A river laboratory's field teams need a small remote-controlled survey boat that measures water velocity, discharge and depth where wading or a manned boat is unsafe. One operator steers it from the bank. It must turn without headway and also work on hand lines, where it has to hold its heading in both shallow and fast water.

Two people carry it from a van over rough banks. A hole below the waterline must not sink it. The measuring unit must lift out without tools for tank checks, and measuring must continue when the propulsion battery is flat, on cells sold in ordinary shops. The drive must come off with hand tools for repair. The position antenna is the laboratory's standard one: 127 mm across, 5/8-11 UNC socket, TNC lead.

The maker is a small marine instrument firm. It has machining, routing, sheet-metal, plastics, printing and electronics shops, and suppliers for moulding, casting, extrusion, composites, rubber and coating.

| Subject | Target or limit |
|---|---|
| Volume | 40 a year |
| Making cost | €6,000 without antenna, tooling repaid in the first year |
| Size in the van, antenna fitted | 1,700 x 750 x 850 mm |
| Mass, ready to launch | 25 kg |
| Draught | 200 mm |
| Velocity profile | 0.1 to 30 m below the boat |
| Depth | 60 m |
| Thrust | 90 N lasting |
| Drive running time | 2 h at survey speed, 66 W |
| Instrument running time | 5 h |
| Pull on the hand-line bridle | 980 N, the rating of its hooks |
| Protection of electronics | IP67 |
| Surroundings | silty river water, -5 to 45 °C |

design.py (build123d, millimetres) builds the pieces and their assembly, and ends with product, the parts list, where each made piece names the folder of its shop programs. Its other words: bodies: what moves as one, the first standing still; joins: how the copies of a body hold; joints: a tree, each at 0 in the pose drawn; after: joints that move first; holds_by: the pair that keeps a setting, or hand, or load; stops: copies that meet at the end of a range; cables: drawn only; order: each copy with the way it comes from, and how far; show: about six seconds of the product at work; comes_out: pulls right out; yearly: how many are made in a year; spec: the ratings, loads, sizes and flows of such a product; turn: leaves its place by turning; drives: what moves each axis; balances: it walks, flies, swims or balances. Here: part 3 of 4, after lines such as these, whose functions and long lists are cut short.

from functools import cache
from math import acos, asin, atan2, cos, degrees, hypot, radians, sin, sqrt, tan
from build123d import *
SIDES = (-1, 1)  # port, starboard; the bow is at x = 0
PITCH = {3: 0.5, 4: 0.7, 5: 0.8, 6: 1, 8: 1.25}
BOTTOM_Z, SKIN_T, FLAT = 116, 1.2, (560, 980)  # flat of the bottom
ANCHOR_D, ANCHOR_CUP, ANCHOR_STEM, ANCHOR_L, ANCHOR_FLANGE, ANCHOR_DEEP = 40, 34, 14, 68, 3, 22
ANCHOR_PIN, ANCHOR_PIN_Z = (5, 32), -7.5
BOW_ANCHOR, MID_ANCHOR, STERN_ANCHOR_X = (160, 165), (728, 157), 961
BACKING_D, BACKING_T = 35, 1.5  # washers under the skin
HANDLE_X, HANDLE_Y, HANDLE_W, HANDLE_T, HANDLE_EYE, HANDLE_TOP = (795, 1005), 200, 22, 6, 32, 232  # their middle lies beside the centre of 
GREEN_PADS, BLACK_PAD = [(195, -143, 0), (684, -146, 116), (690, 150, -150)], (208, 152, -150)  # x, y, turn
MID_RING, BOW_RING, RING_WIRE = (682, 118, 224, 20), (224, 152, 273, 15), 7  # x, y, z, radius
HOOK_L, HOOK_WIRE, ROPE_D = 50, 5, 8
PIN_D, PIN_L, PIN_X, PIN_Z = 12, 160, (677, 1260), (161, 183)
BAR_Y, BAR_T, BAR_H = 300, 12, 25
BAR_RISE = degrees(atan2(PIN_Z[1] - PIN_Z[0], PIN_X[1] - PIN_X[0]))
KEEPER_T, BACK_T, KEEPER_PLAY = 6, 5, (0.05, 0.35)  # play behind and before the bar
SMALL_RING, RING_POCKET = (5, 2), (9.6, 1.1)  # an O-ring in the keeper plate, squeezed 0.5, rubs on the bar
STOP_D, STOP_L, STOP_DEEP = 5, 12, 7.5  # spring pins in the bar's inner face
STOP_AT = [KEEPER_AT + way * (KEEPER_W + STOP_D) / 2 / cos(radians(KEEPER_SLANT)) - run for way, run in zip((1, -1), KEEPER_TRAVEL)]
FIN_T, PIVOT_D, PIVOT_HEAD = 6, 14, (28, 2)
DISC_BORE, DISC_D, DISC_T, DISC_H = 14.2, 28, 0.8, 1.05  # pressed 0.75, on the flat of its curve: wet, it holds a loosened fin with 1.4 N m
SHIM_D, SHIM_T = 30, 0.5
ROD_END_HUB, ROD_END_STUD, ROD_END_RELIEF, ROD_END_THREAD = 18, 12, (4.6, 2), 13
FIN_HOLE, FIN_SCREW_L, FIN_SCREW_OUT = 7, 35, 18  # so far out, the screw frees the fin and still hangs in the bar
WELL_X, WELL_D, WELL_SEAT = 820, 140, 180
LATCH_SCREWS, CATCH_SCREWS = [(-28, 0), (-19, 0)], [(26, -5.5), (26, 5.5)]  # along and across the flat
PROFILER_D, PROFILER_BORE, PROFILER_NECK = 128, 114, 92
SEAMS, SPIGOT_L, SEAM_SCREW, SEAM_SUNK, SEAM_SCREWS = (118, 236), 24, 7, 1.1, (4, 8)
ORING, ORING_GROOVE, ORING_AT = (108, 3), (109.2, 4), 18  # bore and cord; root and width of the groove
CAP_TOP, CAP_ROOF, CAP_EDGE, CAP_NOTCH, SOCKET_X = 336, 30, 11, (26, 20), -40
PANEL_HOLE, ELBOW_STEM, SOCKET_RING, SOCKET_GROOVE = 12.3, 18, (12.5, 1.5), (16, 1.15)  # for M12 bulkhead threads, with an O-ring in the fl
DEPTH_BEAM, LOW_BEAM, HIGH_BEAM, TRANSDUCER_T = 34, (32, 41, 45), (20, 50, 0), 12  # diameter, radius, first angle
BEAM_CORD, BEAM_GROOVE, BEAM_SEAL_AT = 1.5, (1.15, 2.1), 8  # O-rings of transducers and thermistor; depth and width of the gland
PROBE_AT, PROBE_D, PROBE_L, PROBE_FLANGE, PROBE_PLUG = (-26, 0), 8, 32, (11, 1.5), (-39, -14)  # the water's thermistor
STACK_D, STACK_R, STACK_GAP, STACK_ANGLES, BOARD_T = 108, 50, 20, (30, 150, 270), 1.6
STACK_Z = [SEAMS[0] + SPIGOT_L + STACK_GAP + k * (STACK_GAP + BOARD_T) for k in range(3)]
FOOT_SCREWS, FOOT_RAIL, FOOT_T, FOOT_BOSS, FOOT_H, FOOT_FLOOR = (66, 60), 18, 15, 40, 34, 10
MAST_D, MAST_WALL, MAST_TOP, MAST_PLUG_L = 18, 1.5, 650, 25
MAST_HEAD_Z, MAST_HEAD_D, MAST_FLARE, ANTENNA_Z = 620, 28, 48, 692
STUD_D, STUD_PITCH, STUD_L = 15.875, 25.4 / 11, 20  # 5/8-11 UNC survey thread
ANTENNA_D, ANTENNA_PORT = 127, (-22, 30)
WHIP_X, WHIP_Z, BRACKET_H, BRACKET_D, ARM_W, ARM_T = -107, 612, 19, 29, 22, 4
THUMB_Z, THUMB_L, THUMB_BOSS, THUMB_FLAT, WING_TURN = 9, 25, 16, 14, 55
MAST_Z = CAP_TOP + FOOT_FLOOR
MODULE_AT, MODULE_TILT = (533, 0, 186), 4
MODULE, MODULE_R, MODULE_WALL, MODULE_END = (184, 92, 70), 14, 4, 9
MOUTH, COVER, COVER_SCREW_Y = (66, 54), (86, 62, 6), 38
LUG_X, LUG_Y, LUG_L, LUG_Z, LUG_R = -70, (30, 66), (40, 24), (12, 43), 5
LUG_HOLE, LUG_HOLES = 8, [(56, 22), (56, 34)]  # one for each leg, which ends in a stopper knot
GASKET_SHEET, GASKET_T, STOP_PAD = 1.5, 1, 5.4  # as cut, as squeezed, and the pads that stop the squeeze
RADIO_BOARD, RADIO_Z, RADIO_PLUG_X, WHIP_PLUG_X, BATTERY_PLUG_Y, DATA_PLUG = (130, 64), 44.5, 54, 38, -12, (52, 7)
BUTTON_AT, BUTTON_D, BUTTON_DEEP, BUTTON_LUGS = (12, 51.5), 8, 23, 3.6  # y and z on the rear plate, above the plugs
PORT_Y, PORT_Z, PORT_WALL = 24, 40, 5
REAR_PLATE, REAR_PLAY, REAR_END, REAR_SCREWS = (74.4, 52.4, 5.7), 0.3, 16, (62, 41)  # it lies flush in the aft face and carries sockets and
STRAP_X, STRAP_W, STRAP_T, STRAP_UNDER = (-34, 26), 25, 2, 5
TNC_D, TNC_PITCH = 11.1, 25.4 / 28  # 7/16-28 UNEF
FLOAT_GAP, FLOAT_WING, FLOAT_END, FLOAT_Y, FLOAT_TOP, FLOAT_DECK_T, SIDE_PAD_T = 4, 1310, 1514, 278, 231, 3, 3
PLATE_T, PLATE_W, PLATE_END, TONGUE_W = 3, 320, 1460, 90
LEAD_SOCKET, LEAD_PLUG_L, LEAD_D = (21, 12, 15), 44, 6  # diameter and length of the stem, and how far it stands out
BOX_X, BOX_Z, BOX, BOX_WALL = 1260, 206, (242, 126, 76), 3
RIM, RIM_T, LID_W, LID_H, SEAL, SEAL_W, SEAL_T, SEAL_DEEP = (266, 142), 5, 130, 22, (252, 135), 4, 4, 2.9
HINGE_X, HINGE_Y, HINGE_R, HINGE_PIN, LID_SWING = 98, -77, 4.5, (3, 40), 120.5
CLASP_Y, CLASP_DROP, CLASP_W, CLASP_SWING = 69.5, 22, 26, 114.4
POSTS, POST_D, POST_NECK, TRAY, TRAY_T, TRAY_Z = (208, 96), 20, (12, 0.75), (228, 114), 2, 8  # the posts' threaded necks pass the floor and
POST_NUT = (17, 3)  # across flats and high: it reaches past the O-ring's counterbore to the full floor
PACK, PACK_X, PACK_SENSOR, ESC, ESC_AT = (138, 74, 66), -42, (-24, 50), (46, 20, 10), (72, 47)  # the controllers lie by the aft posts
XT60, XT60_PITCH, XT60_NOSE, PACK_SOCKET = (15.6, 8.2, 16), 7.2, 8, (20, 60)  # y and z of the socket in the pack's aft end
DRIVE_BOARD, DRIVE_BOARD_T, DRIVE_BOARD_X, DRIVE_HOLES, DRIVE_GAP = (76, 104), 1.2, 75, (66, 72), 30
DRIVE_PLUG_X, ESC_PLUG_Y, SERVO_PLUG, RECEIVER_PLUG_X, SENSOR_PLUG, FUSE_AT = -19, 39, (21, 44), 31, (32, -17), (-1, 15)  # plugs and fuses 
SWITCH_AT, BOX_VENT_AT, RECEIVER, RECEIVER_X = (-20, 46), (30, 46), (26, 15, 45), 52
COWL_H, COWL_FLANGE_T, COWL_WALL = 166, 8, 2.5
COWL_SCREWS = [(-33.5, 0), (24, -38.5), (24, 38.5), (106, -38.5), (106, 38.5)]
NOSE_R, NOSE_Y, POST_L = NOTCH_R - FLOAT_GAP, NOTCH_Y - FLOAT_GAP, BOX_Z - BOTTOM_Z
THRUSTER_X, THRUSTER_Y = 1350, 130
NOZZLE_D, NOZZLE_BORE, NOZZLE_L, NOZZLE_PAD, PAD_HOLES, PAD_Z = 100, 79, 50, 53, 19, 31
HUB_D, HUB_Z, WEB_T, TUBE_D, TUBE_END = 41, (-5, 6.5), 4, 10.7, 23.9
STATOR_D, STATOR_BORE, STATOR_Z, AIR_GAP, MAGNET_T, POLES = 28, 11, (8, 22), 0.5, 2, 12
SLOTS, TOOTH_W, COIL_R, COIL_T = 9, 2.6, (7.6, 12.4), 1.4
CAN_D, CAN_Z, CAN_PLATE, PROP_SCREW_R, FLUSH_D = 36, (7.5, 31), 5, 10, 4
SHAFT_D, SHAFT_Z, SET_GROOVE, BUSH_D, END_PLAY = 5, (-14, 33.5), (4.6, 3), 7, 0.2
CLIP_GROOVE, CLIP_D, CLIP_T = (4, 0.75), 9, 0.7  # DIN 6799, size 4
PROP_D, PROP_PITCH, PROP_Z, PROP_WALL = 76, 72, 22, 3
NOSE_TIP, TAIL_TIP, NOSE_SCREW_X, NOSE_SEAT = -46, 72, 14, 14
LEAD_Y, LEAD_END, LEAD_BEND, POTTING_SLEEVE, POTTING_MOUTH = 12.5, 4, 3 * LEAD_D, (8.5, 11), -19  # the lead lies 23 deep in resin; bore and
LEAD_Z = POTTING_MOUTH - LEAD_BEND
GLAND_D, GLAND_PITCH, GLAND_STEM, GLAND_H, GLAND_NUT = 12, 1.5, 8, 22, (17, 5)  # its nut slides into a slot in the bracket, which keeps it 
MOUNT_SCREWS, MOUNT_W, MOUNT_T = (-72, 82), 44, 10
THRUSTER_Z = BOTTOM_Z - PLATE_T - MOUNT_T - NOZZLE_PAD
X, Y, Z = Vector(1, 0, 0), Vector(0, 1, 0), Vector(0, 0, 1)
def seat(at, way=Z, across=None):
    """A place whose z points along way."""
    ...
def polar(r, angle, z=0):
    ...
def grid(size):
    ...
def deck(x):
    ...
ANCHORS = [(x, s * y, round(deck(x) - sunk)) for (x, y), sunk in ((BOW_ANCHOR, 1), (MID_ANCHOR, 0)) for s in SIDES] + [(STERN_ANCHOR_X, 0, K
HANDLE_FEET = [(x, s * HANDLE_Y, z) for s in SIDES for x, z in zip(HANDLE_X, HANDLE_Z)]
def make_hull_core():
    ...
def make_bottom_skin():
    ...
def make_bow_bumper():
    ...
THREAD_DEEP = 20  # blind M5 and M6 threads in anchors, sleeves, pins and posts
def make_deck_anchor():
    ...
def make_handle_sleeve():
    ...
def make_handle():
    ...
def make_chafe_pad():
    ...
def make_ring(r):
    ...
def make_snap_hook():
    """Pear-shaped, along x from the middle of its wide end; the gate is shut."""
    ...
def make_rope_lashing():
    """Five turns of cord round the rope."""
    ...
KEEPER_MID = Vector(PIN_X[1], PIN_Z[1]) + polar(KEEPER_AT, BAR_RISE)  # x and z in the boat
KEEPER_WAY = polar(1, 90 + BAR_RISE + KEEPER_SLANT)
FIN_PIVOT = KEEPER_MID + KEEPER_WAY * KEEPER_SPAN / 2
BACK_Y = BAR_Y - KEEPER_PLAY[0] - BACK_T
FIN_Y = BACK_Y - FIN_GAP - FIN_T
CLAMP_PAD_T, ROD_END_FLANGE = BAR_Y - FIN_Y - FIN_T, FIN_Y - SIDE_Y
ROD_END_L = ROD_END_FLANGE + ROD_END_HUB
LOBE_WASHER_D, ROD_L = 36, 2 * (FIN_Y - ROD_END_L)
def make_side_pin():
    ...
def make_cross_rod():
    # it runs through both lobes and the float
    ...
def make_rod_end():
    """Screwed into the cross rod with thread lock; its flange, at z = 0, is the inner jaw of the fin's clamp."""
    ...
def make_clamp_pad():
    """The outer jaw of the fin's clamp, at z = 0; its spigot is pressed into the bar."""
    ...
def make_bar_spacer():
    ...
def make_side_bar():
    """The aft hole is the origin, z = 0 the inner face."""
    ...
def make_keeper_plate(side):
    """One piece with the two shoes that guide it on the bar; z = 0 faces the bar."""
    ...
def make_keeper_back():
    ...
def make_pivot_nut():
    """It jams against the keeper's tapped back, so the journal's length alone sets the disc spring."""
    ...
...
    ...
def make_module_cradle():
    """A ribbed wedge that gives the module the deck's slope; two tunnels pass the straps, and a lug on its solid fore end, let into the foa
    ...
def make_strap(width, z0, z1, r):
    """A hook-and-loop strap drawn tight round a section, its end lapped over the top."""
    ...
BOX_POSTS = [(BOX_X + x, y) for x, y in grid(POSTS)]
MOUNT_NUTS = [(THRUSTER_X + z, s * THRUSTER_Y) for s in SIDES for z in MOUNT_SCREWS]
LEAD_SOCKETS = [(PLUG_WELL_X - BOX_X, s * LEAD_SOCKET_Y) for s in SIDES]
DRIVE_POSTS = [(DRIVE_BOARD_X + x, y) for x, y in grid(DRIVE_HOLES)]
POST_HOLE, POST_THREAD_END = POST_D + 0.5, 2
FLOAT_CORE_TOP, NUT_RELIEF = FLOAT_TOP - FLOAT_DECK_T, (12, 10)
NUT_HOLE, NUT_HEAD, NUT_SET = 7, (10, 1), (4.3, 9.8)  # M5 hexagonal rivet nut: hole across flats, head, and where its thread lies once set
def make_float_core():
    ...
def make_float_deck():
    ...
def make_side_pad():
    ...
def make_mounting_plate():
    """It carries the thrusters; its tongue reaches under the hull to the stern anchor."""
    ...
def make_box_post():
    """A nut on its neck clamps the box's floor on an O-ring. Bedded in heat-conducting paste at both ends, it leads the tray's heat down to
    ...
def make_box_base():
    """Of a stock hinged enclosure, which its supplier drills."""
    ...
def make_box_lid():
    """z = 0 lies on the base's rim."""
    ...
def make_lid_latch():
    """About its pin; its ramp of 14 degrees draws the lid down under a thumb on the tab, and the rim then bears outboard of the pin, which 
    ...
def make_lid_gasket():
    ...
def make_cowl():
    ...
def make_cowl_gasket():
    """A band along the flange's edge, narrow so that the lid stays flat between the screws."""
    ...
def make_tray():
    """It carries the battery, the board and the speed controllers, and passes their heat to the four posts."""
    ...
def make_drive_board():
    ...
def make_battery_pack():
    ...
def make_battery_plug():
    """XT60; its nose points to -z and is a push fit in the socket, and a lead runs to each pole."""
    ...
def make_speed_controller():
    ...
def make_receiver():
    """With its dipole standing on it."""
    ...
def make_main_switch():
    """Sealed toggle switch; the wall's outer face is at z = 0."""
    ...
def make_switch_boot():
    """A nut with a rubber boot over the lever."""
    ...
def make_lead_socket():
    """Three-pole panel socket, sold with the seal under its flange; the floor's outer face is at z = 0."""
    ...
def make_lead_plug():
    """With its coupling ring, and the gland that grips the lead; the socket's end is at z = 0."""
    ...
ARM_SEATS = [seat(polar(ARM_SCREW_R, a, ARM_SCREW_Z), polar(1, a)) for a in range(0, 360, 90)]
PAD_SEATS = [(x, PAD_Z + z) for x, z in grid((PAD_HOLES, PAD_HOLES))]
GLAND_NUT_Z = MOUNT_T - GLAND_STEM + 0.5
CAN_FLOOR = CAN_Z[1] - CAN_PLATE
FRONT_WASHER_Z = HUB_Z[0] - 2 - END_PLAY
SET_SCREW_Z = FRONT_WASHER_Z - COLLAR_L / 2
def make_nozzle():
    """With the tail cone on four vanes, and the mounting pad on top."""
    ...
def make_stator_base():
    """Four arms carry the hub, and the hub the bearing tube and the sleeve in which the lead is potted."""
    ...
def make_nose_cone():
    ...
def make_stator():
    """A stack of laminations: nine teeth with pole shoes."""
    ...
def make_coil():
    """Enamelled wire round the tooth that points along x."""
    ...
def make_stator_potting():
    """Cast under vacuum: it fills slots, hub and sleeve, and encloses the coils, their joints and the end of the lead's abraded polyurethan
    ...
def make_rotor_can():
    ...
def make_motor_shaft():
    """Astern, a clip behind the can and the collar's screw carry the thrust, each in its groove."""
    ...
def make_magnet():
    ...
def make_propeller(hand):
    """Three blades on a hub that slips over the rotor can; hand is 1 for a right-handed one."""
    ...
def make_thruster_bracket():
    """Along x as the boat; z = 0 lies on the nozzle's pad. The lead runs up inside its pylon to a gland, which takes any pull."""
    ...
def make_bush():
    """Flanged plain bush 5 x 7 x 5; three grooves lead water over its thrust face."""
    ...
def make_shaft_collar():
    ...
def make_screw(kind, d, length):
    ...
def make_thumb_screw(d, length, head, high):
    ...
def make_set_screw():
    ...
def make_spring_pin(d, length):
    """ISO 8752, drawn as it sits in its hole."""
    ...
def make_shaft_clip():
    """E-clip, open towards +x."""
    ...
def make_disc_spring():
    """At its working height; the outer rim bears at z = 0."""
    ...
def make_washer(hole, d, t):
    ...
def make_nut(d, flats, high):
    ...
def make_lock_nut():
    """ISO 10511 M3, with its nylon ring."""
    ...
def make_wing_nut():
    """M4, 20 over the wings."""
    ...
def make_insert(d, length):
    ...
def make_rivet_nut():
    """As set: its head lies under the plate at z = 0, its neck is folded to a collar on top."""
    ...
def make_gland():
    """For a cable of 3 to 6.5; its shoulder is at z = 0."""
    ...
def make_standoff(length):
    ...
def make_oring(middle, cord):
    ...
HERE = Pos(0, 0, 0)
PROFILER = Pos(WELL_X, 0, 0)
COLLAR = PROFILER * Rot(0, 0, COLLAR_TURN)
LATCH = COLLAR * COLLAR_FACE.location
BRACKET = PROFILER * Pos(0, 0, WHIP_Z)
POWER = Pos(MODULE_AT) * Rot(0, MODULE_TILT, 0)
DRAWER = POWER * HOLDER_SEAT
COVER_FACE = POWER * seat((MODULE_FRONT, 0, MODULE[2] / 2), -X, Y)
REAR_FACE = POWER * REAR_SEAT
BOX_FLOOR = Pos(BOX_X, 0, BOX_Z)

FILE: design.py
LEAD_SEATS = [BOX_FLOOR * seat((x, y, 0), -Z) for x, y in LEAD_SOCKETS]
TRAY_TOP = BOX_FLOOR * Pos(0, 0, TRAY_Z + TRAY_T)
LID = BOX_FLOOR * Pos(0, 0, BOX[2])
LID_TOP = LID * Pos(0, 0, LID_H)
SWITCH = BOX_FLOOR * seat((SWITCH_AT[0], BOX[1] / 2, SWITCH_AT[1]), Y, X)
PACK_PLUG = TRAY_TOP * seat((PACK_X + PACK[0] / 2, *PACK_SOCKET), X, Y)
THRUSTERS = [seat((THRUSTER_X, s * THRUSTER_Y, THRUSTER_Z), X, Y) for s in SIDES]
MOUNTS = [Pos(THRUSTER_X, s * THRUSTER_Y, THRUSTER_Z + NOZZLE_PAD) for s in SIDES]
ELBOW = PROFILER * Pos(SOCKET_X, 0, CAP_TOP - CAP_NOTCH[1])
WET_PLUGS = [POWER * MODULE_PORTS[1] * Pos(0, 0, 14), ELBOW * seat((-18, 0, 10), -X)]
COAX_PLUGS = [POWER * MODULE_PORTS[0] * Pos(0, 0, 13), POWER * MODULE_PORTS[2] * Pos(0, 0, 13), PROFILER * seat((*ANTENNA_PORT, ANTENNA_Z - 10), -Z)]
KEEPER_Y = BAR_Y + BAR_T + KEEPER_PLAY[1]
KEEPER_SCREWS = (FIN_PIVOT, 2 * KEEPER_MID - FIN_PIVOT)
MID_RINGS = [Pos(MID_RING[0], s * MID_RING[1], MID_RING[2]) * Rot(-s * 25, 0, 0) for s in SIDES]
BOW_RINGS = [Pos(BOW_RING[0], s * BOW_RING[1], BOW_RING[2]) * Rot(0, 0, s * 20) * Rot(0, -55, 0) for s in SIDES]
HOOKS = [ring * seat((0, 0, 24), Y, -Z) for ring in BOW_RINGS] + [seat((MID_RING[0], -34, 233), X, -Y)]


def outboard(s, at, y, across=None):
    """On the side s at (x, z), with z pointing out of the boat."""
    return seat((at.X, s * y, at.Y), s * Y, across and (across.X, 0, across.Y))


def on_deck(x, y, turn):
    return Pos(x, y, deck(x) + 0.2) * Rot(0, degrees(atan2(deck(x - 1) - deck(x + 1), 2)), 0) * Rot(0, 0, turn)


def rope_point(s, x):
    """The ropes run straight from the bow anchors to those amidships."""
    t = (x - BOW_RING[0]) / (MID_RING[0] - BOW_RING[0])
    return Vector(x, (-170 + 32 * t) if s < 0 else (162 - 2 * t), 262 - 43 * t)


PIN_ENDS = [Vector(x, z) for x, z in zip(PIN_X, PIN_Z)]
BARS = [outboard(s, PIN_ENDS[1], BAR_Y, polar(1, BAR_RISE)) for s in SIDES]
LASHINGS = [seat(rope_point(s, x), rope_point(s, x + 1) - rope_point(s, x)) for s, x in ((-1, 650), (1, 622))]

if __name__ == "__main__":
    anchor, sleeve, handle, pad, hook, lashing = make_deck_anchor(), make_handle_sleeve(), make_handle(), make_chafe_pad(), make_snap_hook(), make_rope_lashing()
    pin, spacer, bar, fin, back = make_side_pin(), make_bar_spacer(), make_side_bar(), make_fin(), make_keeper_back()
    pivot, cell, post, latch, potting = make_pivot_nut(), make_cell(), make_box_post(), make_lid_latch(), make_stator_potting()
    nozzle, base, nose, stator, coil, can, magnet = make_nozzle(), make_stator_base(), make_nose_cone(), make_stator(), make_coil(), make_rotor_can(), make_magnet()
    bracket, bush, standoff, insert, washer = make_thruster_bracket(), make_bush(), make_standoff(STACK_GAP), make_insert(3, 6), make_washer(5.3, 15, 1)
    m6x20, m6x25, m5x20, m3x8, m3x16 = make_screw("ISO7380", 6, 20), make_screw("ISO10642", 6, 25), make_screw("ISO7380", 5, 20), make_screw("ISO7380", 3, 8), make_screw("ISO10642", 3, 16)
    m3x12, tapping, round_board, wet_plug, coax_plug = make_screw("ISO10642", 3, 12), make_screw("TAPPING", 2.9, 9.5), make_profiler_board(), make_wet_plug(), make_coax_plug()
    small_ring, vent, socket_nut = make_oring(sum(SMALL_RING), SMALL_RING[1]), make_vent(), make_nut(12, 17, 5)
    socket_ring, panel_nut = make_oring(sum(SOCKET_RING), SOCKET_RING[1]), make_nut(12, 14, 3)
    assembly = Compound(children=[
        HERE * make_hull_core(),  # Hull core-1
        HERE * make_bottom_skin(),  # Bottom skin-1
        HERE * make_bow_bumper(),  # Bow bumper-1
        *[Pos(p) * anchor for p in ANCHORS],  # Deck anchor
        *[Pos(p) * seat((0, -ANCHOR_PIN[1] / 2, ANCHOR_PIN_Z), Y) * make_spring_pin(*ANCHOR_PIN) for p in ANCHORS],  # Anchor pin

        *[seat((x, y, z - ANCHOR_L), -Z) * make_washer(6.4, BACKING_D, BACKING_T) for x, y, z in ANCHORS[:-1]],  # Backing washer
        *[seat((x, y, z - ANCHOR_L - BACKING_T), -Z) * m6x20 for x, y, z in ANCHORS[:-1]],  # Hull screw
        seat((STERN_ANCHOR_X, 0, BOTTOM_Z - PLATE_T), -Z) * m6x20,  # Hull screw-5
        *[Pos(p) * sleeve for p in HANDLE_FEET],  # Handle sleeve
        *[Pos(0, s * HANDLE_Y, 0) * handle for s in SIDES],  # Handle
        *[Pos(x, y, z + HANDLE_T) * make_washer(6.4, 18, 1.6) for x, y, z in HANDLE_FEET],  # Handle washer
        *[Pos(x, y, z + HANDLE_T + 1.6) * make_screw("ISO7045", 6, 25) for x, y, z in HANDLE_FEET],  # Pan screw
        *[on_deck(*p) * pad for p in GREEN_PADS],  # Green chafe pad
        on_deck(*BLACK_PAD) * pad,  # Black chafe pad-1
        *[p * make_ring(MID_RING[3]) for p in MID_RINGS],  # Steel ring
        *[p * make_ring(BOW_RING[3]) for p in BOW_RINGS],  # Red ring
        *[p * hook for p in HOOKS],  # Snap hook
        *[p * lashing for p in LASHINGS],  # Rope lashing
        *[outboard(s, PIN_ENDS[0], BAR_Y) * pin for s in SIDES],  # Side pin
        outboard(1, PIN_ENDS[1], ROD_L / 2) * make_cross_rod(),  # Cross rod-1
        *[outboard(s, PIN_ENDS[1], FIN_Y) * make_rod_end() for s in SIDES],  # Rod end
        *[outboard(s, PIN_ENDS[0], BAR_Y) * spacer for s in SIDES],  # Bar spacer
        *[outboard(s, PIN_ENDS[1], NOSE_Y) * make_washer(PIN_D + 1, LOBE_WASHER_D, FLOAT_GAP) for s in SIDES],  # Lobe washer
        *[p * bar for p in BARS],  # Side bar
        *[p * Pos(x, 0, STOP_DEEP - STOP_L) * make_spring_pin(STOP_D, STOP_L) for p in BARS for x in STOP_AT],  # Stop pin
        *[p * seat((0, 0, -CLAMP_PAD_T), -Z) * make_clamp_pad() for p in BARS],  # Clamp pad
        *[outboard(s, PIN_ENDS[0], BAR_Y + BAR_T) * m6x25 for s in SIDES],  # Countersunk screw, thread lock
        *[outboard(s, PIN_ENDS[1], BAR_Y + BAR_T) * make_screw("ISO10642", 6, FIN_SCREW_L) for s in SIDES],  # Fin screw
        outboard(-1, KEEPER_MID, KEEPER_Y, KEEPER_WAY) * make_keeper_plate(-1),  # Port keeper plate-1
        outboard(1, KEEPER_MID, KEEPER_Y, KEEPER_WAY) * make_keeper_plate(1),  # Starboard keeper plate-1
        *[outboard(s, KEEPER_MID, KEEPER_Y + (RING_POCKET[1] - KEEPER_PLAY[1]) / 2) * small_ring for s in SIDES],  # Friction ring
        *[outboard(s, KEEPER_MID, BACK_Y, KEEPER_WAY) * back for s in SIDES],  # Keeper back
        *[outboard(s, p, KEEPER_Y + KEEPER_T) * washer for s in SIDES for p in KEEPER_SCREWS],  # Keeper washer
        *[outboard(s, KEEPER_SCREWS[1], KEEPER_Y + KEEPER_T + 1) * make_screw("ISO7045", 5, 25) for s in SIDES],  # Keeper screw, thread lock
        *[outboard(s, FIN_PIVOT, KEEPER_Y + KEEPER_T + 1) * make_screw("ISO7045", 5, 30) for s in SIDES],  # Pivot screw, thread lock
        *[outboard(s, FIN_PIVOT, BACK_Y) * pivot for s in SIDES],  # Pivot nut
        *[outboard(s, FIN_PIVOT, FIN_Y + FIN_T + SHIM_T) * make_disc_spring() for s in SIDES],  # Disc spring
        *[outboard(s, FIN_PIVOT, FIN_Y + FIN_T) * make_washer(DISC_BORE, SHIM_D, SHIM_T) for s in SIDES],  # Fin washer
        *[seat((FIN_PIVOT.X, y, FIN_PIVOT.Y), -Y, X) * fin for y in (-FIN_Y, FIN_Y + FIN_T)],  # Fin
        PROFILER * make_well_liner(),  # Well liner-1
        COLLAR * make_clamp_collar(),  # Clamp collar-1
        LATCH * make_draw_latch(),  # Draw latch-1
        LATCH * make_latch_catch(),  # Latch catch-1
        *[LATCH * Pos(x, y, 1) * make_screw("TAPPING", 2.9, 8) for x, y in LATCH_SCREWS + CATCH_SCREWS],  # Latch screw
        PROFILER * make_profiler_head(),  # Profiler head-1
        PROFILER * make_profiler_housing(),  # Profiler housing-1
        PROFILER * make_profiler_cap(),  # Profiler cap-1
        *[PROFILER * Pos(0, 0, z + ORING_AT) * make_oring((ORING_GROOVE[0] + PROFILER_BORE) / 2, ORING[1]) for z in SEAMS],  # O-ring
        *[PROFILER * p * m3x12 for k in (0, 1) for p in seam_screws(k)],  # Seam screw
        PROFILER * BEAM_SEATS[0][1][0] * make_transducer(DEPTH_BEAM),  # Depth transducer-1
        *[PROFILER * p * make_transducer(LOW_BEAM[0]) for p in beams(LOW_BEAM)],  # Long range transducer
        *[PROFILER * p * make_transducer(HIGH_BEAM[0]) for p in beams(HIGH_BEAM)],  # Short range transducer
        PROFILER * BEAM_SEATS[0][1][0] * Pos(0, 0, -BEAM_SEAL_AT) * make_beam_seal(DEPTH_BEAM),  # Depth seal-1
        *[PROFILER * p * Pos(0, 0, -BEAM_SEAL_AT) * make_beam_seal(LOW_BEAM[0]) for p in beams(LOW_BEAM)],  # Long range seal
        *[PROFILER * p * Pos(0, 0, -BEAM_SEAL_AT) * make_beam_seal(HIGH_BEAM[0]) for p in beams(HIGH_BEAM)],  # Short range seal
        PROFILER * PROBE * make_thermistor(),  # Thermistor-1
        PROFILER * PROBE * Pos(0, 0, -BEAM_SEAL_AT) * make_beam_seal(PROBE_D),  # Thermistor seal-1
        PROFILER * make_head_potting(),  # Head potting-1
        *[PROFILER * Pos(polar(STACK_R, a, z - STACK_GAP)) * standoff for z in STACK_Z for a in STACK_ANGLES],  # Stack standoff
        PROFILER * Pos(0, 0, STACK_Z[0]) * round_board,  # Transceiver board-1
        PROFILER * Pos(0, 0, STACK_Z[1]) * round_board,  # Acoustic controller board-1
        PROFILER * Pos(0, 0, STACK_Z[2]) * round_board,  # Main board-1
        *[PROFILER * Pos(polar(STACK_R, a, STACK_Z[2] + BOARD_T)) * m3x8 for a in STACK_ANGLES],  # Small screw
        ELBOW * make_elbow_socket(),  # Elbow socket-1
        *[p * wet_plug for p in WET_PLUGS],  # Wet-mate plug
        PROFILER * Pos(0, 0, CAP_TOP) * make_mast_foot(),  # Mast foot-1
        *[PROFILER * Pos(x, y, CAP_TOP + FOOT_T) * make_screw("ISO4762", 5, 25) for x, y in grid(FOOT_SCREWS)],  # Foot screw
        PROFILER * Pos(0, 0, MAST_Z) * make_mast_tube(),  # Mast tube-1
        PROFILER * seat((0, 0, MAST_Z), -Z) * make_mast_plug(),  # Mast plug-1
        PROFILER * seat((0, 0, CAP_TOP), -Z) * m6x25,  # Countersunk screw, thread lock-3
        PROFILER * make_mast_head(),  # Mast head-1
        PROFILER * Pos(0, 0, ANTENNA_Z) * make_antenna_base(),  # Antenna base-1
        PROFILER * Pos(0, 0, ANTENNA_Z) * make_antenna_radome(),  # Antenna radome-1
        BRACKET * make_whip_bracket(),  # Whip bracket-1
        BRACKET * seat((THUMB_BOSS, 0, -THUMB_Z), X, Y) * Rot(0, 0, WING_TURN) * make_wing_nut(),  # Wing nut-1
        BRACKET * seat((MAST_D / 2 + THUMB_L, 0, -THUMB_Z), X) * make_thumb_screw(4, THUMB_L, 16, 3.5),  # Bracket thumb screw-1
        BRACKET * Pos(WHIP_X, 0, 0) * make_whip(),  # Whip-1
        BRACKET * seat((WHIP_X, 0, -ARM_T), -Z) * make_nut(8, 11, 2.5),  # Whip nut-1
        Pos(MODULE_AT) * make_module_cradle(),  # Module cradle-1
        POWER * make_module_case(),  # Module case-1
        DRAWER * make_cell_holder(),  # Cell holder-1
        *[DRAWER * p * cell for p in CELLS],  # Cell
        POWER * Pos(RADIO_X, 0, RADIO_Z) * make_radio_board(),  # Radio board-1
        *[POWER * p * make_light_pipe() for p in LENSES],  # Light pipe
        POWER * VENT * vent,  # Vent-1
        POWER * BUTTON * make_power_button(),  # Power button-1
        *[POWER * p * Pos(0, 0, -PORT_WALL - 3) * panel_nut for p in MODULE_PORTS[::2]],  # Panel nut
        POWER * BUTTON * Pos(0, 0, -PORT_WALL - 2.5) * Rot(0, 0, 30) * make_nut(BUTTON_D, 10, 2.5),  # Button nut-1
        COVER_FACE * make_module_gasket(),  # Module gasket-1
        COVER_FACE * Pos(0, 0, GASKET_T) * make_module_cover(),  # Module cover-1
        *[POWER * seat((MODULE_FRONT, y, z), -X) * insert for y, z in COVER_SCREWS],  # Insert
        *[COVER_FACE * Pos(y, 0, GASKET_T + COVER[2]) * make_thumb_screw(3, 12, 12, 6) for y, _ in COVER_SCREWS],  # Cover thumb screw
        REAR_FACE * make_rear_gasket(),  # Rear gasket-1
        REAR_FACE * Pos(0, 0, GASKET_T) * make_rear_plate(),  # Rear plate-1
        *[REAR_FACE * Pos(x, y, 0) * insert for x, y in grid(REAR_SCREWS)],  # Insert
        *[REAR_FACE * Pos(x, y, GASKET_T + PORT_WALL) * m3x12 for x, y in grid(REAR_SCREWS)],  # Rear screw
        POWER * MODULE_PORTS[1] * make_wet_socket(),  # Wet-mate socket-1
        *[p * Pos(0, 0, SOCKET_GROOVE[1] / 2) * socket_ring for p in (POWER * MODULE_PORTS[1], ELBOW)],  # Socket seal
        *[POWER * p * make_coax_socket() for p in MODULE_PORTS[::2]],  # Coax socket
        POWER * MODULE_PORTS[1] * Pos(0, 0, -PORT_WALL - 5) * socket_nut,  # Socket nut-1
        ELBOW * Pos(0, 0, CAP_NOTCH[1] - CAP_ROOF - 5) * socket_nut,  # Socket nut-2
        *[p * coax_plug for p in COAX_PLUGS],  # Coax plug
        *[POWER * Pos(x, 0, 0) * make_strap(MODULE[1], -STRAP_UNDER, MODULE[2], MODULE_R) for x in STRAP_X],  # Module strap
        HERE * make_float_core(),  # Float core-1
        Pos(0, 0, FLOAT_CORE_TOP) * make_float_deck(),  # Float deck-1
        *[seat(((FLOAT_WING + FLOAT_END) / 2, s * FLOAT_Y, (BOTTOM_Z + FLOAT_CORE_TOP) / 2), s * Y, X) * make_side_pad() for s in SIDES],  # Side pad
        Pos(0, 0, BOTTOM_Z - PLATE_T) * make_mounting_plate(),  # Mounting plate-1
        *[Pos(x, y, BOTTOM_Z - PLATE_T) * make_rivet_nut() for x, y in MOUNT_NUTS],  # Rivet nut
        *[Pos(x, y, BOX_Z) * post for x, y in BOX_POSTS],  # Box post
        *[Pos(x, y, BOX_Z + SOCKET_GROOVE[1] / 2) * socket_ring for x, y in BOX_POSTS],  # Post seal
        *[Pos(x, y, BOX_Z + BOX_WALL) * make_nut(POST_NECK[0], *POST_NUT) for x, y in BOX_POSTS],  # Post nut
        *[seat((x, y, BOTTOM_Z - PLATE_T), -Z) * m5x20 for x, y in BOX_POSTS],  # Plate screw, thread lock
        *[seat((x, y, BOTTOM_Z - PLATE_T - MOUNT_T), -Z) * m5x20 for x, y in MOUNT_NUTS],  # Plate screw, thread lock
        BOX_FLOOR * make_box_base(),  # Box base-1
        BOX_FLOOR * seat((BOX_VENT_AT[0], BOX[1] / 2, BOX_VENT_AT[1]), Y) * vent,  # Vent-2
        *[p * make_lead_socket() for p in LEAD_SEATS],  # Thruster socket
        *[p * Pos(0, 0, LEAD_SOCKET[2]) * make_lead_plug() for p in LEAD_SEATS],  # Thruster plug
        *[p * Pos(0, 0, -BOX_WALL - 4) * make_nut(LEAD_SOCKET[0], 26, 4) for p in LEAD_SEATS],  # Thruster socket nut
        SWITCH * make_main_switch(),  # Main switch-1
        SWITCH * make_switch_boot(),  # Switch boot-1
        TRAY_TOP * Pos(0, 0, -TRAY_T) * make_tray(),  # Tray-1
        *[TRAY_TOP * Pos(x, y, 0) * make_screw("ISO7380", 5, 16) for x, y in grid(POSTS)],  # Tray screw
        TRAY_TOP * Pos(PACK_X, 0, 0) * make_battery_pack(),  # Battery pack-1
        PACK_PLUG * make_battery_plug(),  # Battery plug-1
        TRAY_TOP * Pos(PACK_X, 0, 0) * make_strap(PACK[1], -TRAY_T, PACK[2], 9),  # Battery strap-1
        *[TRAY_TOP * Pos(ESC_AT[0], s * ESC_AT[1], 0) * make_speed_controller() for s in SIDES],  # Speed controller
        *[TRAY_TOP * Pos(x, y, 0) * make_standoff(DRIVE_GAP) for x, y in DRIVE_POSTS],  # Drive standoff
        TRAY_TOP * Pos(DRIVE_BOARD_X, 0, DRIVE_GAP) * make_drive_board(),  # Drive board-1
        *[TRAY_TOP * Pos(x, y, DRIVE_GAP + DRIVE_BOARD_T) * m3x8 for x, y in DRIVE_POSTS],  # Small screw
        LID * Pos(0, 0, -SEAL_DEEP) * make_lid_gasket(),  # Lid gasket-1
        LID * make_box_lid(),  # Box lid-1
        *[LID * seat((s * HINGE_X - HINGE_PIN[1] / 2, y, z), X) * make_spring_pin(*HINGE_PIN) for y, z in ((HINGE_Y, 0), (CLASP_Y, -CLASP_DROP)) for s in SIDES],  # Hinge pin
        *[LID * Pos(s * HINGE_X, CLASP_Y, -CLASP_DROP) * latch for s in SIDES],  # Lid latch
        LID_TOP * Pos(RECEIVER_X, 0, 0) * make_receiver(),  # Receiver-1
        LID_TOP * make_cowl_gasket(),  # Cowl gasket-1
        LID_TOP * Pos(0, 0, GASKET_T) * make_cowl(),  # Cowl-1
        *[LID_TOP * seat((x, y, -BOX_WALL), -Z) * make_lock_nut() for x, y in COWL_SCREWS],  # Cowl nut
        *[LID_TOP * Pos(x, y, GASKET_T + COWL_FLANGE_T - 1) * make_screw("ISO7380", 3, 16) for x, y in COWL_SCREWS],  # Cowl screw
        *[p * bracket for p in MOUNTS],  # Thruster bracket
        *[p * Pos(LEAD_Z, 0, MOUNT_T) * make_gland() for p in MOUNTS],  # Cable gland
        *[p * Pos(LEAD_Z, 0, GLAND_NUT_Z) * Rot(0, 0, 30) * make_nut(GLAND_D, *GLAND_NUT) for p in MOUNTS],  # Gland nut
        *[p * Pos(z, x, MOUNT_T) * m3x16 for p in MOUNTS for x, z in PAD_SEATS],  # Pad screw
        *[t * nozzle for t in THRUSTERS],  # Nozzle
        *[t * seat((x, NOZZLE_PAD, z), Y) * insert for t in THRUSTERS for x, z in PAD_SEATS],  # Insert
        *[t * base for t in THRUSTERS],  # Stator base
        *[t * seat((s * NOSE_SCREW_X, 0, HUB_Z[0]), -Z) * insert for t in THRUSTERS for s in SIDES],  # Insert
        *[t * p * tapping for t in THRUSTERS for p in ARM_SEATS],  # Arm screw
        *[t * nose for t in THRUSTERS],  # Nose cone
        *[t * seat((s * NOSE_SCREW_X, 0, HUB_Z[0] - NOSE_SEAT), -Z) * make_screw("ISO4762", 3, 20) for t in THRUSTERS for s in SIDES],  # Nose screw
        *[t * p * bush for t in THRUSTERS for p in (seat((0, 0, HUB_Z[0]), -Z), Pos(0, 0, TUBE_END))],  # Bush
        *[t * stator for t in THRUSTERS],  # Motor stator
        *[t * Rot(0, 0, 360 * k / SLOTS) * coil for t in THRUSTERS for k in range(SLOTS)],  # Stator coil
        *[t * potting for t in THRUSTERS],  # Stator potting
        *[t * can for t in THRUSTERS],  # Rotor can
        *[t * Rot(0, 0, 360 * k / POLES) * magnet for t in THRUSTERS for k in range(POLES)],  # Rotor magnet
        *[t * make_motor_shaft() for t in THRUSTERS],  # Motor shaft
        *[t * Pos(0, 0, CAN_Z[1]) * make_shaft_clip() for t in THRUSTERS],  # Shaft clip
        *[t * Pos(0, 0, z) * make_washer(5.1, 11, 1) for t in THRUSTERS for z in (FRONT_WASHER_Z, CAN_FLOOR - 1)],  # Thrust washer
        *[t * Pos(0, 0, SET_SCREW_Z) * make_shaft_collar() for t in THRUSTERS],  # Shaft collar
        *[t * seat((0, -SET_GROOVE[0] / 2 - 3, SET_SCREW_Z), -Y) * make_set_screw() for t in THRUSTERS],  # Set screw, thread lock
        THRUSTERS[0] * make_propeller(-1),  # Port propeller-1
        THRUSTERS[1] * make_propeller(1),  # Starboard propeller-1
        *[t * Pos(s * PROP_SCREW_R, 0, CAN_Z[1] + PROP_WALL) * m3x8 for t in THRUSTERS for s in SIDES],  # Propeller screw, thread lock
    ])


# ---------------------------------------------------------------- the product
def copies(name, first, last=None):
    return [f"{name}-{k}" for k in range(first, (last or first) + 1)]


def each(name, side, count, before=0):
    """The count copies of a piece on side 0 or 1."""
    return copies(name, before + side * count + 1, before + (side + 1) * count)


def made(name, material, finish, **more):
    return {name: {"folder": name.lower().replace(" ", "_"), "material": material, "finish": finish, **more}}


def bought(name, what, material, finish, grams, *threads, **more):
    return {name: {"bought": what, "material": material, "finish": finish, "grams": grams, **({"threads": list(threads)} if threads else {}), **more}}


def standard(name, what, finish="stainless steel"):
    return {name: {"bought": what, "finish": finish, **({"material": "stainless steel 316"} if finish == "stainless steel" else {})}}


def spring_pin(name, d, length, grams, **more):
    return bought(name, f"slotted spring pin ISO 8752 {d} x {length}, {d + 0.4} free", "stainless steel 304", "stainless steel", grams, **more)


def thread(male, d, pitch, z0, z1, at=(0, 0)):
    return {"male": male, "d": d, "pitch": pitch, "from": [*at, z0], "to": [*at, z1]}


def put(what, way=None, travel=40, **more):
    return {"put": [what] if isinstance(what, str) else what, **({"from": list(way), "travel": travel} if way else {}), **more}


def group(name, *steps):
    return {"group": name, "steps": list(steps)}


def way_of(place):
    return place.z_axis.direction


def point(place, *at):
    return (place * Pos(*at)).position


def cable(d, finish, *points, start=None, end=None):
    """Points on the frame, or (body, point); start and end are the ways in which it leaves and arrives."""
    stops = [(p[0], Vector(p[1])) if isinstance(p, tuple) and isinstance(p[0], str) else ("frame", Vector(p)) for p in points]
    runs = [(b[1] - a[1]).normalized() for a, b in zip(stops, stops[1:])]
    ways = [start or runs[0], *(a + b for a, b in zip(runs, runs[1:])), end or runs[-1]]
    return {"d": d, "finish": finish, "through": [[body, [round(v, 1) for v in p], [round(v, 3) for v in Vector(w).normalized()]] for (body, p), w in zip(stops, ways)]}


def in_box(x, y, z):
    return point(TRAY_TOP, x, y, z)


def thruster_steps(k):
    side, t = ("port", "starboard")[k], THRUSTERS[k]
    return [
        group(f"{side} rotor", put(each("Rotor can", k, 1)), put(each("Motor shaft", k, 1), X, 50), put(each("Shaft clip", k, 1), -Y, 10), put(each("Rotor magnet", k, POLES), -X, 40), put(copies("Thrust washer", 2 * k + 2), -X, 45)),
        group(f"{side} stator", put(each("Motor stator", k, 1)), *[put(c, in_place="wound") for c in each("Stator coil", k, SLOTS)]),
        group(f"{side} motor", put(each("Stator base", k, 1)), put(each("Insert", k, 2, 14), -X, 15), put(copies("Bush", 2 * k + 1), -X, 10), put(f"@{side} stator", X, 25),
              put(each("Stator potting", k, 1), in_place="poured"), put(copies("Bush", 2 * k + 2), X, 10), put(f"@{side} rotor", X, 45),
              put(copies("Thrust washer", 2 * k + 1), -X, 15), put(each("Shaft collar", k, 1), -X, 15), put(each("Set screw, thread lock", k, 1), -Z, 8),
              put(f"{side.title()} propeller-1", X, 35), put(each("Propeller screw, thread lock", k, 2), X, 15), put(each("Nose cone", k, 1), -X, 25), put(each("Nose screw", k, 2), -X, 35)),
        group(f"{side} thruster", put(each("Nozzle", k, 1)), put(each("Insert", k, 4, 6), Z, 12), put(f"@{side} motor", -X, 45),
              *[put(c, way_of(t * p), 15) for c, p in zip(each("Arm screw", k, 4), ARM_SEATS)], put(each("Thruster bracket", k, 1), Z, 50), put(each("Gland nut", k, 1), Y, 35), put(each("Pad screw", k, 4) + each("Cable gland", k, 1), Z, 20)),
        put(f"@{side} thruster", -Z, 30), put(each("Plate screw, thread lock", k, 2, 4), -Z, 25)]


def side_steps(k):
    side, out = ("port", "starboard")[k], Y * SIDES[k]
    return [
        put(each("Side pin", k, 1), out, PIN_L + 5), put(each("Bar spacer", k, 1), out, 25), put(each("Rod end", k, 1), out, 40),
        group(f"{side} bar", put(each("Side bar", k, 1)), put(each("Stop pin", k, 2) + each("Clamp pad", k, 1), -out, 15), put(each("Keeper back", k, 1), -out, 15), put(each("Friction ring", k, 1), out, 10),
              put(f"{side.title()} keeper plate-1", out, 20), put(each("Keeper washer", k, 2), out, 10), put(each("Keeper screw, thread lock", k, 1), out, 30), put(each("Pivot screw, thread lock", k, 1), out, 35),
              *[put(each(name, k, 1), -out, 15) for name in ("Disc spring", "Fin washer", "Fin", "Pivot nut")]),
        put(f"@{side} bar", out, 30), put(each("Countersunk screw, thread lock", k, 1) + each("Fin screw", k, 1), out, 40)]


def sealed_steps(copy, seal, way, end=1):
    """The O-ring goes over one end into its groove on the bench, and both into their hole."""
    return [group(f"{copy} sealed", put(copy), put(seal, way * end, 25)), put(f"@{copy} sealed", way, 40)]


def both(joint, value):
    return {f"{side} {joint}": value for side in ("port", "starboard")}


def coil_of(place, r, first, last, rise):
    """Slack, wound about the place's z from one angle to another."""
    return [point(place, *polar(r, a, rise * (a - first) / (last - first))) for a in range(first, last + (1 if last > first else -1), 45 if last > first else -45)]


def transducer_lead(place, plug):
    """With a bight, so that the board lifts far enough to unplug it."""
    back, floor = point(PROFILER * place, 0, 0, -TRANSDUCER_T), point(PROFILER * place, 0, 0, -LEAD_DEEP - 2)
    r, angle = hypot(*plug), degrees(atan2(plug[1], plug[0]))
    bight = [point(PROFILER, *polar(out, angle + turn, z)) for out, turn, z in ((r + 4, 35, 126), (r + 12, 55, 135), (r + 6, 35, 144))] if r > 1 else coil_of(PROFILER * Pos(0, 9, 124), 9, -45, 225, 18)
    return cable(WIRE_D, "red plastic", back, floor, *bight, point(PROFILER, *plug, STACK_Z[0] - 10), point(PROFILER, *plug, STACK_Z[0]), end=Z)

def ribbon(z, y0, y1):
    """From a board's plug, through the notch of the board above, to that board's plug."""
    rise = STACK_GAP + BOARD_T
    return cable(1, "grey plastic", *[(WELL_X, y, z + h) for y, h in ((y0, BOARD_T), (y0 + 4, 12), (47, 16), (50, 22), (48, 31), (y1 + 6, 35), (y1, 30), (y1, rise + BOARD_T))], start=Z, end=-Z)


def radio_lead(y):
    """Over the end of the radio board and down into its supply plug."""
    return [point(POWER, x, y, z) for x, z in ((53, 47), (44, 59), (31, 58), (RADIO_X + RADIO_PLUG_X, RADIO_Z + BOARD_T))]


def socket_lead(d, plug, lane, y):
    """From a plug on the radio board to a socket, by a loop that lets the board slide out of the case."""
    loop = [(x, lane, z) for x, z in ((62, 57), (71, 45), (71, 24), (61, 10), (48, 9), (40, 19), (43, 32))]
    route = [(RADIO_X + plug[0], plug[1], RADIO_Z + BOARD_T), (RADIO_X + plug[0] + 5, plug[1], 57), (45, plug[1], 60), *loop, (56, y, PORT_Z), (MODULE_BACK - 12, y, PORT_Z)]
    return cable(d, "grey plastic", *[point(POWER, *p) for p in route], start=Z, end=X)


def pack_lead(pole):
    return [point(PACK_PLUG, pole * XT60_PITCH / 2, 0, z) for z in (-XT60_NOSE, XT60[2])]


def on_board(x, y, above=0):
    return in_box(DRIVE_BOARD_X + x, y, DRIVE_GAP + DRIVE_BOARD_T + above)


def drive_cables(s):
    """The thruster's lead, from the resin through pylon, gland and duct to its plug; and the speed controller's phases, supply and signal."""
    thruster, socket, (x, y), ease = THRUSTERS[s > 0], LEAD_SEATS[s > 0], ESC_AT, LEAD_BEND * (1 - sqrt(0.5))
    pylon = [point(thruster, 0, LEAD_Y + up, z) for up, z in ((0, LEAD_END), (0, POTTING_MOUTH), (ease, LEAD_Z + ease), (LEAD_BEND, LEAD_Z), (NOZZLE_PAD + MOUNT_T - LEAD_Y, LEAD_Z))]
    gland, plug = point(MOUNTS[s > 0], LEAD_Z, 0, MOUNT_T + GLAND_H), point(socket, 0, 0, LEAD_SOCKET[2] + LEAD_PLUG_L)
    duct = [gland + Vector(0, -s * inward, up) for inward, up in ((0, 0), (6, 14), (20, 20), (35, 15), (53, 2))] + [plug + Vector(-back, s * out, -down) for back, out, down in ((5, 36, 18), (3, 20, 20), (1, 6, 14), (0, 0, 0))]
    return [
        cable(LEAD_D, "black plastic", *pylon, *duct, start=-X, end=Z),
        cable(5, "black rubber", point(socket, 0, 0, -LEAD_SOCKET[1]), in_box(65, s * 27.5, 17), in_box(75, s * 35, 24), in_box(85, s * 43, 20), in_box(x + 17, s * (y - 1), ESC[2]), start=Z, end=-Z),
        *[cable(3.5, finish, in_box(x - ESC[0] / 2, s * (y + 1.3 * pin), 6), in_box(36, s * (y + 1.3 * pin), 11), in_box(30, s * (y + 1.3 * pin), 30), in_box(33, s * (y - 3 + pin), 56 + pin), in_box(44 + pin / 2, s * 41, 63 + pin),
                on_board(DRIVE_PLUG_X - 1 + pin, s * ESC_PLUG_Y, 20), on_board(DRIVE_PLUG_X + pin, s * ESC_PLUG_Y), start=-X, end=-Z) for finish, pin in (("red plastic", XT60_PITCH / 2), ("black plastic", -XT60_PITCH / 2))],
        cable(2, "white plastic", in_box(x + 12, s * 55, ESC[2]), in_box(x + 14, s * 56, 30), in_box(x + 18, s * 53, 48), on_board(SERVO_PLUG[0] - 1, s * SERVO_PLUG[1], 14), on_board(SERVO_PLUG[0], s * SERVO_PLUG[1]), start=Z, end=-Z)]


SHOCK_CORDS = [[(285, -140, 257), (450, -125, 242), (630, -116, 228)], [(285, 158, 257), (450, 142, 244), (630, 123, 230)]]
BRIDLE = [[(228, -72, 253), (293, -23, 231), (357, 12, 217), (412, 42, 212)], [(240, 120, 258), (317, 94, 235), (412, 60, 217)]]
RIGGING_EYES = [(9, [(228, -72, 254), (206, -87, 264), (189, -114, 268), (179, -141, 269), (176, -153, 267)]),  # diameter and points of the sewn eyes round the red rings
                (4, [(215, -92, 263), (244, -105, 256), (268, -130, 254), (260, -167, 258), (240, -178, 263), (212, -177, 266), (197, -160, 269)]),
                (8, [(262, 160, 257), (230, 134, 262), (187, 140, 268), (155, 166, 272), (158, 189, 272), (187, 202, 268), (240, 186, 260), (268, 164, 257)])]


def rigging(s):
    """Rope from anchor to anchor, shock cord and bridle from the red ring, and the lanyards of hook and steel ring."""
    bow, mid, ring, red, hook = Vector(ANCHORS[s > 0]), Vector(ANCHORS[2 + (s > 0)]), MID_RINGS[s > 0], BOW_RINGS[s > 0], HOOKS[s > 0]
    eye = Vector(MODULE_AT) + Vector(LUG_X, *LUG_HOLES[s > 0])
    return [
        cable(ROPE_D, "#2a78b8 plastic", bow + Z * 2, bow + Vector(35, s * 6, 10), *[rope_point(s, x) for x in (260, 400, 560, 610, 636, 664)], mid + Vector(-25, 0, 10), mid + Z * 2),
        cable(4, "black plastic", point(red, 0, s * 9, 5), point(red, 0, s * 9, -5), point(red, 3, s * 6, -22), *SHOCK_CORDS[s > 0], point(ring, -MID_RING[3] - RING_WIRE / 2, 0, 0)),
        cable(6, "black plastic", point(red, 0, -s * 8, 5), point(red, 0, -s * 8, -5), *BRIDLE[s > 0], eye - X * LUG_L[0] / 2, eye + X * LUG_L[0] / 2, end=X),
        cable(4, "#b8c850 plastic", bow + Z * -3, bow + Vector(10, -s * 8, 12), point(hook, -12, 0, -s * 12), point(hook, -4, 0, 0), point(hook, -4, 0, s * 8)),
        cable(4, "#b8c850 plastic", mid + Z * -3, mid + Vector(-10, -s * 8, 12), point(ring, 20, s * 12, 12), point(ring, 10, s * 6, 0), point(ring, 9, s * 6, -5))]


ACETAL, NYLON, ALUMINIUM, STEEL = "acetal (POM)", "PA12", "aluminium 6061-T6", "stainless steel 316"
WHITE, BLACK, GREY, GREEN = "white plastic", "black plastic", "#c4c7cb plastic", "#62f03c plastic"
MOTOR_NM, MOTOR_PEAK_NM, MOTOR_RPM, THRUST_N = 0.37, 0.5, 3500, 45  # at 20 A and at 27 A
BRIDLE_N = 980  # the rating of the rigging's hooks
ANTENNA, LATCH_UNIT = "GNSS antenna L1/L2, 127 x 65, 5/8-11 UNC, TNC", "adjustable draw latch 60 with catch, threaded bail, stainless, 500 N"
ENCLOSURE, THRUSTER_PLUG = "a stock hinged enclosure 242 x 126 x 98, UV-stabilised polycarbonate, IP67", "circular connector SP21, 3 pins, 30 A, IP68"
SEALS = {"O-ring": ORING, "Friction ring": SMALL_RING, "Post seal": SOCKET_RING, "Socket seal": SOCKET_RING, "Depth seal": (DEPTH_BEAM - 3, BEAM_CORD), "Long range seal": (LOW_BEAM[0] - 3, BEAM_CORD),
         "Short range seal": (HIGH_BEAM[0] - 3, BEAM_CORD), "Thermistor seal": (PROBE_D - 2.5, BEAM_CORD)}
BEAMS = [("Depth", 1, BEAM_SEATS[0][1][0]), *[(name, k + 1, p) for name, beam in (("Long range", LOW_BEAM), ("Short range", HIGH_BEAM)) for k, p in enumerate(beams(beam))]]
NAMES = ("port", "starboard")

product = {
    "name": "Acoustic survey boat",
    "yearly": 40,
    "pieces": {
        **made("Hull core", "foam", "#55565a plastic"),
        **made("Bottom skin", "ASA", GREEN),
        **made("Bow bumper", "rubber EPDM", "#3c3d42 rubber"),
        **made("Deck anchor", ACETAL, WHITE), **made("Handle sleeve", "PVC", WHITE),
        **made("Green chafe pad", "foam", GREEN, folder="chafe_pad"), **made("Black chafe pad", "foam", BLACK, folder="chafe_pad"),
        **made("Side pin", ALUMINIUM, "anodised aluminium"), **made("Bar spacer", ACETAL, WHITE), **made("Side bar", ACETAL, WHITE),
        **made("Port keeper plate", ACETAL, WHITE), **made("Starboard keeper plate", ACETAL, WHITE), **made("Keeper back", STEEL, "stainless steel"),
        **made("Pivot nut", STEEL, "stainless steel"), **made("Fin", ACETAL, BLACK),  # polyethylene would creep out of its clamp
        **made("Rod end", STEEL, "stainless steel", threads=[thread(True, 6, 1, -ROD_END_L - ROD_END_RELIEF[1], -ROD_END_L - ROD_END_STUD), thread(False, 6, 1, 0, -ROD_END_THREAD)]), **made("Clamp pad", ACETAL, WHITE),
        **made("Well liner", "PVC", WHITE), **made("Clamp collar", ACETAL, WHITE),
        **made("Profiler head", ACETAL, WHITE), **made("Profiler housing", ACETAL, WHITE), **made("Profiler cap", ACETAL, WHITE),
        **made("Transceiver board", "FR4", "green"), **made("Acoustic controller board", "FR4", "green"), **made("Main board", "FR4", "green"),
        **made("Radio board", "FR4", "green"), **made("Drive board", "FR4", "green"),
        **made("Mast foot", ACETAL, WHITE), **made("Mast tube", ALUMINIUM, "black paint"), **made("Mast plug", ALUMINIUM, "anodised aluminium"),
        **made("Mast head", ALUMINIUM, "black paint", threads=[thread(True, STUD_D, STUD_PITCH, ANTENNA_Z + STUD_RELIEF[1], ANTENNA_Z + STUD_L)]),
        **made("Whip bracket", ALUMINIUM, "black paint"),
        # in a lot of forty the power module, the cowl and the thrusters are sintered, and what must keep water out is impregnated
        **made("Module cradle", NYLON, BLACK), **made("Module case", NYLON, "white paint"), **made("Module cover", NYLON, "black paint"), **made("Module gasket", "foam", "black rubber"),
        **made("Rear plate", NYLON, "white paint"), **made("Rear gasket", "foam", "black rubber"),
        **made("Float core", "foam", WHITE), **made("Float deck", "ASA", WHITE), **made("Side pad", "foam", BLACK),
        **made("Mounting plate", "aluminium 5052-H32", "anodised aluminium"), **made("Box post", ALUMINIUM, "anodised aluminium", threads=[thread(True, *POST_NECK, POST_THREAD_END, TRAY_Z)]), **made("Tray", "aluminium 5052-H32", "aluminium"),
        **made("Cowl", NYLON, "#f2780c paint"), **made("Cowl gasket", "foam", "black rubber"),
        **made("Thruster bracket", NYLON, BLACK), **made("Nozzle", NYLON, BLACK), **made("Stator base", NYLON, BLACK), **made("Nose cone", NYLON, BLACK),
        **made("Port propeller", NYLON, "#3a86e0 plastic"), **made("Starboard propeller", NYLON, "#3a86e0 plastic"), **made("Rotor can", "stainless steel 430", "stainless steel"),
        **made("Motor shaft", STEEL, "stainless steel"), **made("Cross rod", ALUMINIUM, "anodised aluminium", threads=[thread(False, 6, 1, 0, -THREAD_DEEP), thread(False, 6, 1, -ROD_L, THREAD_DEEP - ROD_L)]),
        **standard("Hull screw", "ISO7380 M6x20"), **standard("Pan screw", "ISO7045 M6x25"), **standard("Countersunk screw, thread lock", "ISO10642 M6x25"), **standard("Fin screw", f"ISO10642 M6x{FIN_SCREW_L}"),
        **standard("Keeper screw, thread lock", "ISO7045 M5x25"), **standard("Pivot screw, thread lock", "ISO7045 M5x30"), **standard("Propeller screw, thread lock", "ISO7380 M3x8"),
        **standard("Plate screw, thread lock", "ISO7380 M5x20"), **standard("Tray screw", "ISO7380 M5x16"), **standard("Foot screw", "ISO4762 M5x25"),
        **standard("Seam screw", "ISO10642 M3x12"), **standard("Pad screw", "ISO10642 M3x16"), **standard("Small screw", "ISO7380 M3x8"), **standard("Rear screw", "ISO10642 M3x12"),
        **standard("Nose screw", "ISO4762 M3x20"), **standard("Set screw, thread lock", "ISO4026 M3x3"), **standard("Arm screw", "TAPPING 2.9x9.5"), **standard("Latch screw", "TAPPING 2.9x8"),
        **standard("Cowl nut", "ISO10511 M3"), **standard("Shaft clip", f"DIN6799 {CLIP_GROOVE[0]}"), **standard("Insert", "INSERT M3x6", "brass"), **standard("Cell", "CELL AA", "#b87333 paint"), **standard("Cable gland", f"GLAND M{GLAND_D}", BLACK),
        **{k: v for name, (hole, cord) in SEALS.items() for k, v in standard(name, f"ORING {hole}x{cord}", "black rubber").items()},
        **spring_pin("Hinge pin", *HINGE_PIN, 1.3, flexible=True), **spring_pin("Anchor pin", *ANCHOR_PIN, 3), **spring_pin("Stop pin", STOP_D, STOP_L, 1.1),
        **bought("Rivet nut", "hexagonal blind rivet nut M5, flat head, sheet 0.5-3, stainless", STEEL, "stainless steel", 2.3, thread(False, 5, PITCH[5], *NUT_SET), set=True),
        **bought("Keeper washer", "large washer ISO7093 M5, 15 x 1", STEEL, "stainless steel", 1.2),
        **bought("Disc spring", "disc spring DIN 2093 C 28 x 14.2 x 0.8, free height 1.8, 740 N as fitted", "stainless steel 301", "stainless steel", 2.9, flexible=True),
        **bought("Fin washer", "shim washer 14.2 x 30 x 0.5", STEEL, "stainless steel", 2.2), **bought("Thrust washer", "ground and lapped thrust washer 5.1 x 11 x 1", STEEL, "stainless steel", 0.6),
        **bought("Cowl screw", "self-sealing button head screw M3 x 16, with an O-ring under its head", STEEL, "stainless steel", 1, thread(True, 3, 0.5, 0, -16)),
        **bought("Box base", f"base of {ENCLOSURE}, drilled by its maker", "PC", GREY, 375), **bought("Box lid", f"lid of {ENCLOSURE}, drilled by its maker", "PC", GREY, 209),
        **bought("Lid latch", f"latch of {ENCLOSURE}", "PC", GREY, 7.6), **bought("Lid gasket", "the enclosure's gasket, soft closed-cell EPDM sponge 4 x 4, ASTM D1056 2A1", "foam", "black rubber", 2),
        **bought("Backing washer", "penny washer M6, 35 x 1.5", STEEL, "stainless steel", 11), **bought("Handle washer", "large washer ISO7093 M6, 18 x 1.6", STEEL, "stainless steel", 2.8),
        **bought("Lobe washer", "nylon washer M12, 36 x 4", "PA6", WHITE, 4), **bought("Handle", "rubber strap handle, 210 between holes", "rubber EPDM", "black rubber", 45),
        **bought("Steel ring", "welded ring 33 x 7", STEEL, "stainless steel", 38), **bought("Red ring", "rigging ring 23 x 7", ALUMINIUM, "#8a3a44 paint", 10),
        **bought("Snap hook", "snap hook DIN 5299 C 50 x 5, 100 kg", STEEL, "stainless steel", 17),
        **bought("Rope lashing", "polyester cord 5, five turns", "fabric", "#b8c850 plastic", 3),
        **bought("Draw latch", LATCH_UNIT, STEEL, "stainless steel", 16), **bought("Latch catch", LATCH_UNIT, STEEL, "stainless steel", 2.5),
        **{k: v for name, mhz, d, grams in (("Depth", 0.5, DEPTH_BEAM, 40), ("Long range", 1, LOW_BEAM[0], 26), ("Short range", 3, HIGH_BEAM[0], 8)) for k, v in bought(
            f"{name} transducer", f"ultrasonic transducer {mhz} MHz, {d} x {TRANSDUCER_T}, potted in a cup with a urethane window and an O-ring groove", "ABS", "#2c3e70 plastic", grams).items()},
        **bought("Thermistor", f"NTC thermistor probe 10k, 0.1 K, in a flanged sheath {PROBE_D} x {PROBE_L} with an O-ring groove", STEEL, "stainless steel", 7),
        **bought("Head potting", "two-part polyurethane potting resin for immersion", "polyurethane resin", BLACK, 41),
        **bought("Stator potting", "two-part heat-conducting epoxy potting resin for immersion, 155 C", "epoxy resin", BLACK, 14),
        **{k: v for name, length in (("Stack standoff", STACK_GAP), ("Drive standoff", DRIVE_GAP)) for k, v in bought(name, f"brass board pillar M3, {length} long, with a stud of 6", "brass", "brass", 0.22 * length, thread(True, 3, 0.5, 0, -6), thread(False, 3, 0.5, length, length - 8)).items()},
        **bought("Elbow socket", "wet-mate bulkhead connector, 8 pins, right angle, M12, 5 A, brass in neoprene", "brass", "black rubber", 34, thread(True, 12, 1.5, 0, -ELBOW_STEM),
                 {"male": True, "d": 15, "pitch": 1, "from": [-18, 0, 10], "to": [-10, 0, 10]}),
        **bought("Wet-mate socket", "wet-mate bulkhead connector, 8 pins, M12, 5 A, brass in neoprene", "brass", "black rubber", 22, thread(True, 12, 1.5, 0, -12), thread(True, 15, 1, 14, 6)),
        **bought("Wet-mate plug", "wet-mate cable connector with locking sleeve, 8 pins, 5 A, brass in neoprene", "brass", "black rubber", 20, thread(False, 15, 1, 0, -7)),
        **bought("Coax socket", "TNC bulkhead socket, 50 ohm, sealed, M12", "brass", "nickel", 14, thread(True, 12, 0.75, 0, -12), thread(True, TNC_D, TNC_PITCH, 13, 5)),
        **bought("Socket nut", "thin nut M12 x 1.5, 17 across flats, brass", "brass", "nickel", 6, thread(False, 12, 1.5, 0, 5)),
        **bought("Coax plug", "TNC cable plug, 50 ohm", "brass", "nickel", 14, thread(False, TNC_D, TNC_PITCH, 0, -7)),
        **bought("Antenna base", ANTENNA, ALUMINIUM, "black paint", 320, thread(False, STUD_D, STUD_PITCH, 0, STUD_L + 2), thread(True, TNC_D, TNC_PITCH, -10, -2, ANTENNA_PORT)),
        **bought("Antenna radome", ANTENNA, "ASA", WHITE, 60),
        **bought("Whip", "whip antenna 2.4 GHz, 2 dBi, M8 stud", "TPU", BLACK, 18, thread(True, 8, 0.75, 0, -13)), **bought("Whip nut", "panel nut M8 x 0.75", "brass", "black paint", 1.2, thread(False, 8, 0.75, 0, 2.5)),
        **bought("Bracket thumb screw", f"knurled thumb screw M4 x {THUMB_L}, low, head 16 x 3.5", "stainless steel 303", "blackened steel", 8, thread(True, 4, 0.7, 0, -THUMB_L)),
        **bought("Wing nut", "wing nut M4, German form, span 20", "stainless steel 303", "blackened steel", 2, thread(False, 4, 0.7, 0, 4.6)),
        **bought("Cover thumb screw", "knurled thumb screw M3 x 12, head 12 x 6", "stainless steel 303", "blackened steel", 5, thread(True, 3, 0.5, 0, -12)),
        **bought("Power button", "panel push button switch 8 mm, latching, raised, 1 A 24 V, with sealing ring", "stainless steel 304", "stainless steel", 4, thread(True, BUTTON_D, 0.75, 0, -12)),
        **bought("Button nut", "panel nut M8 x 0.75, 10 across flats", "brass", "nickel", 0.7, thread(False, BUTTON_D, 0.75, 0, 2.5)),
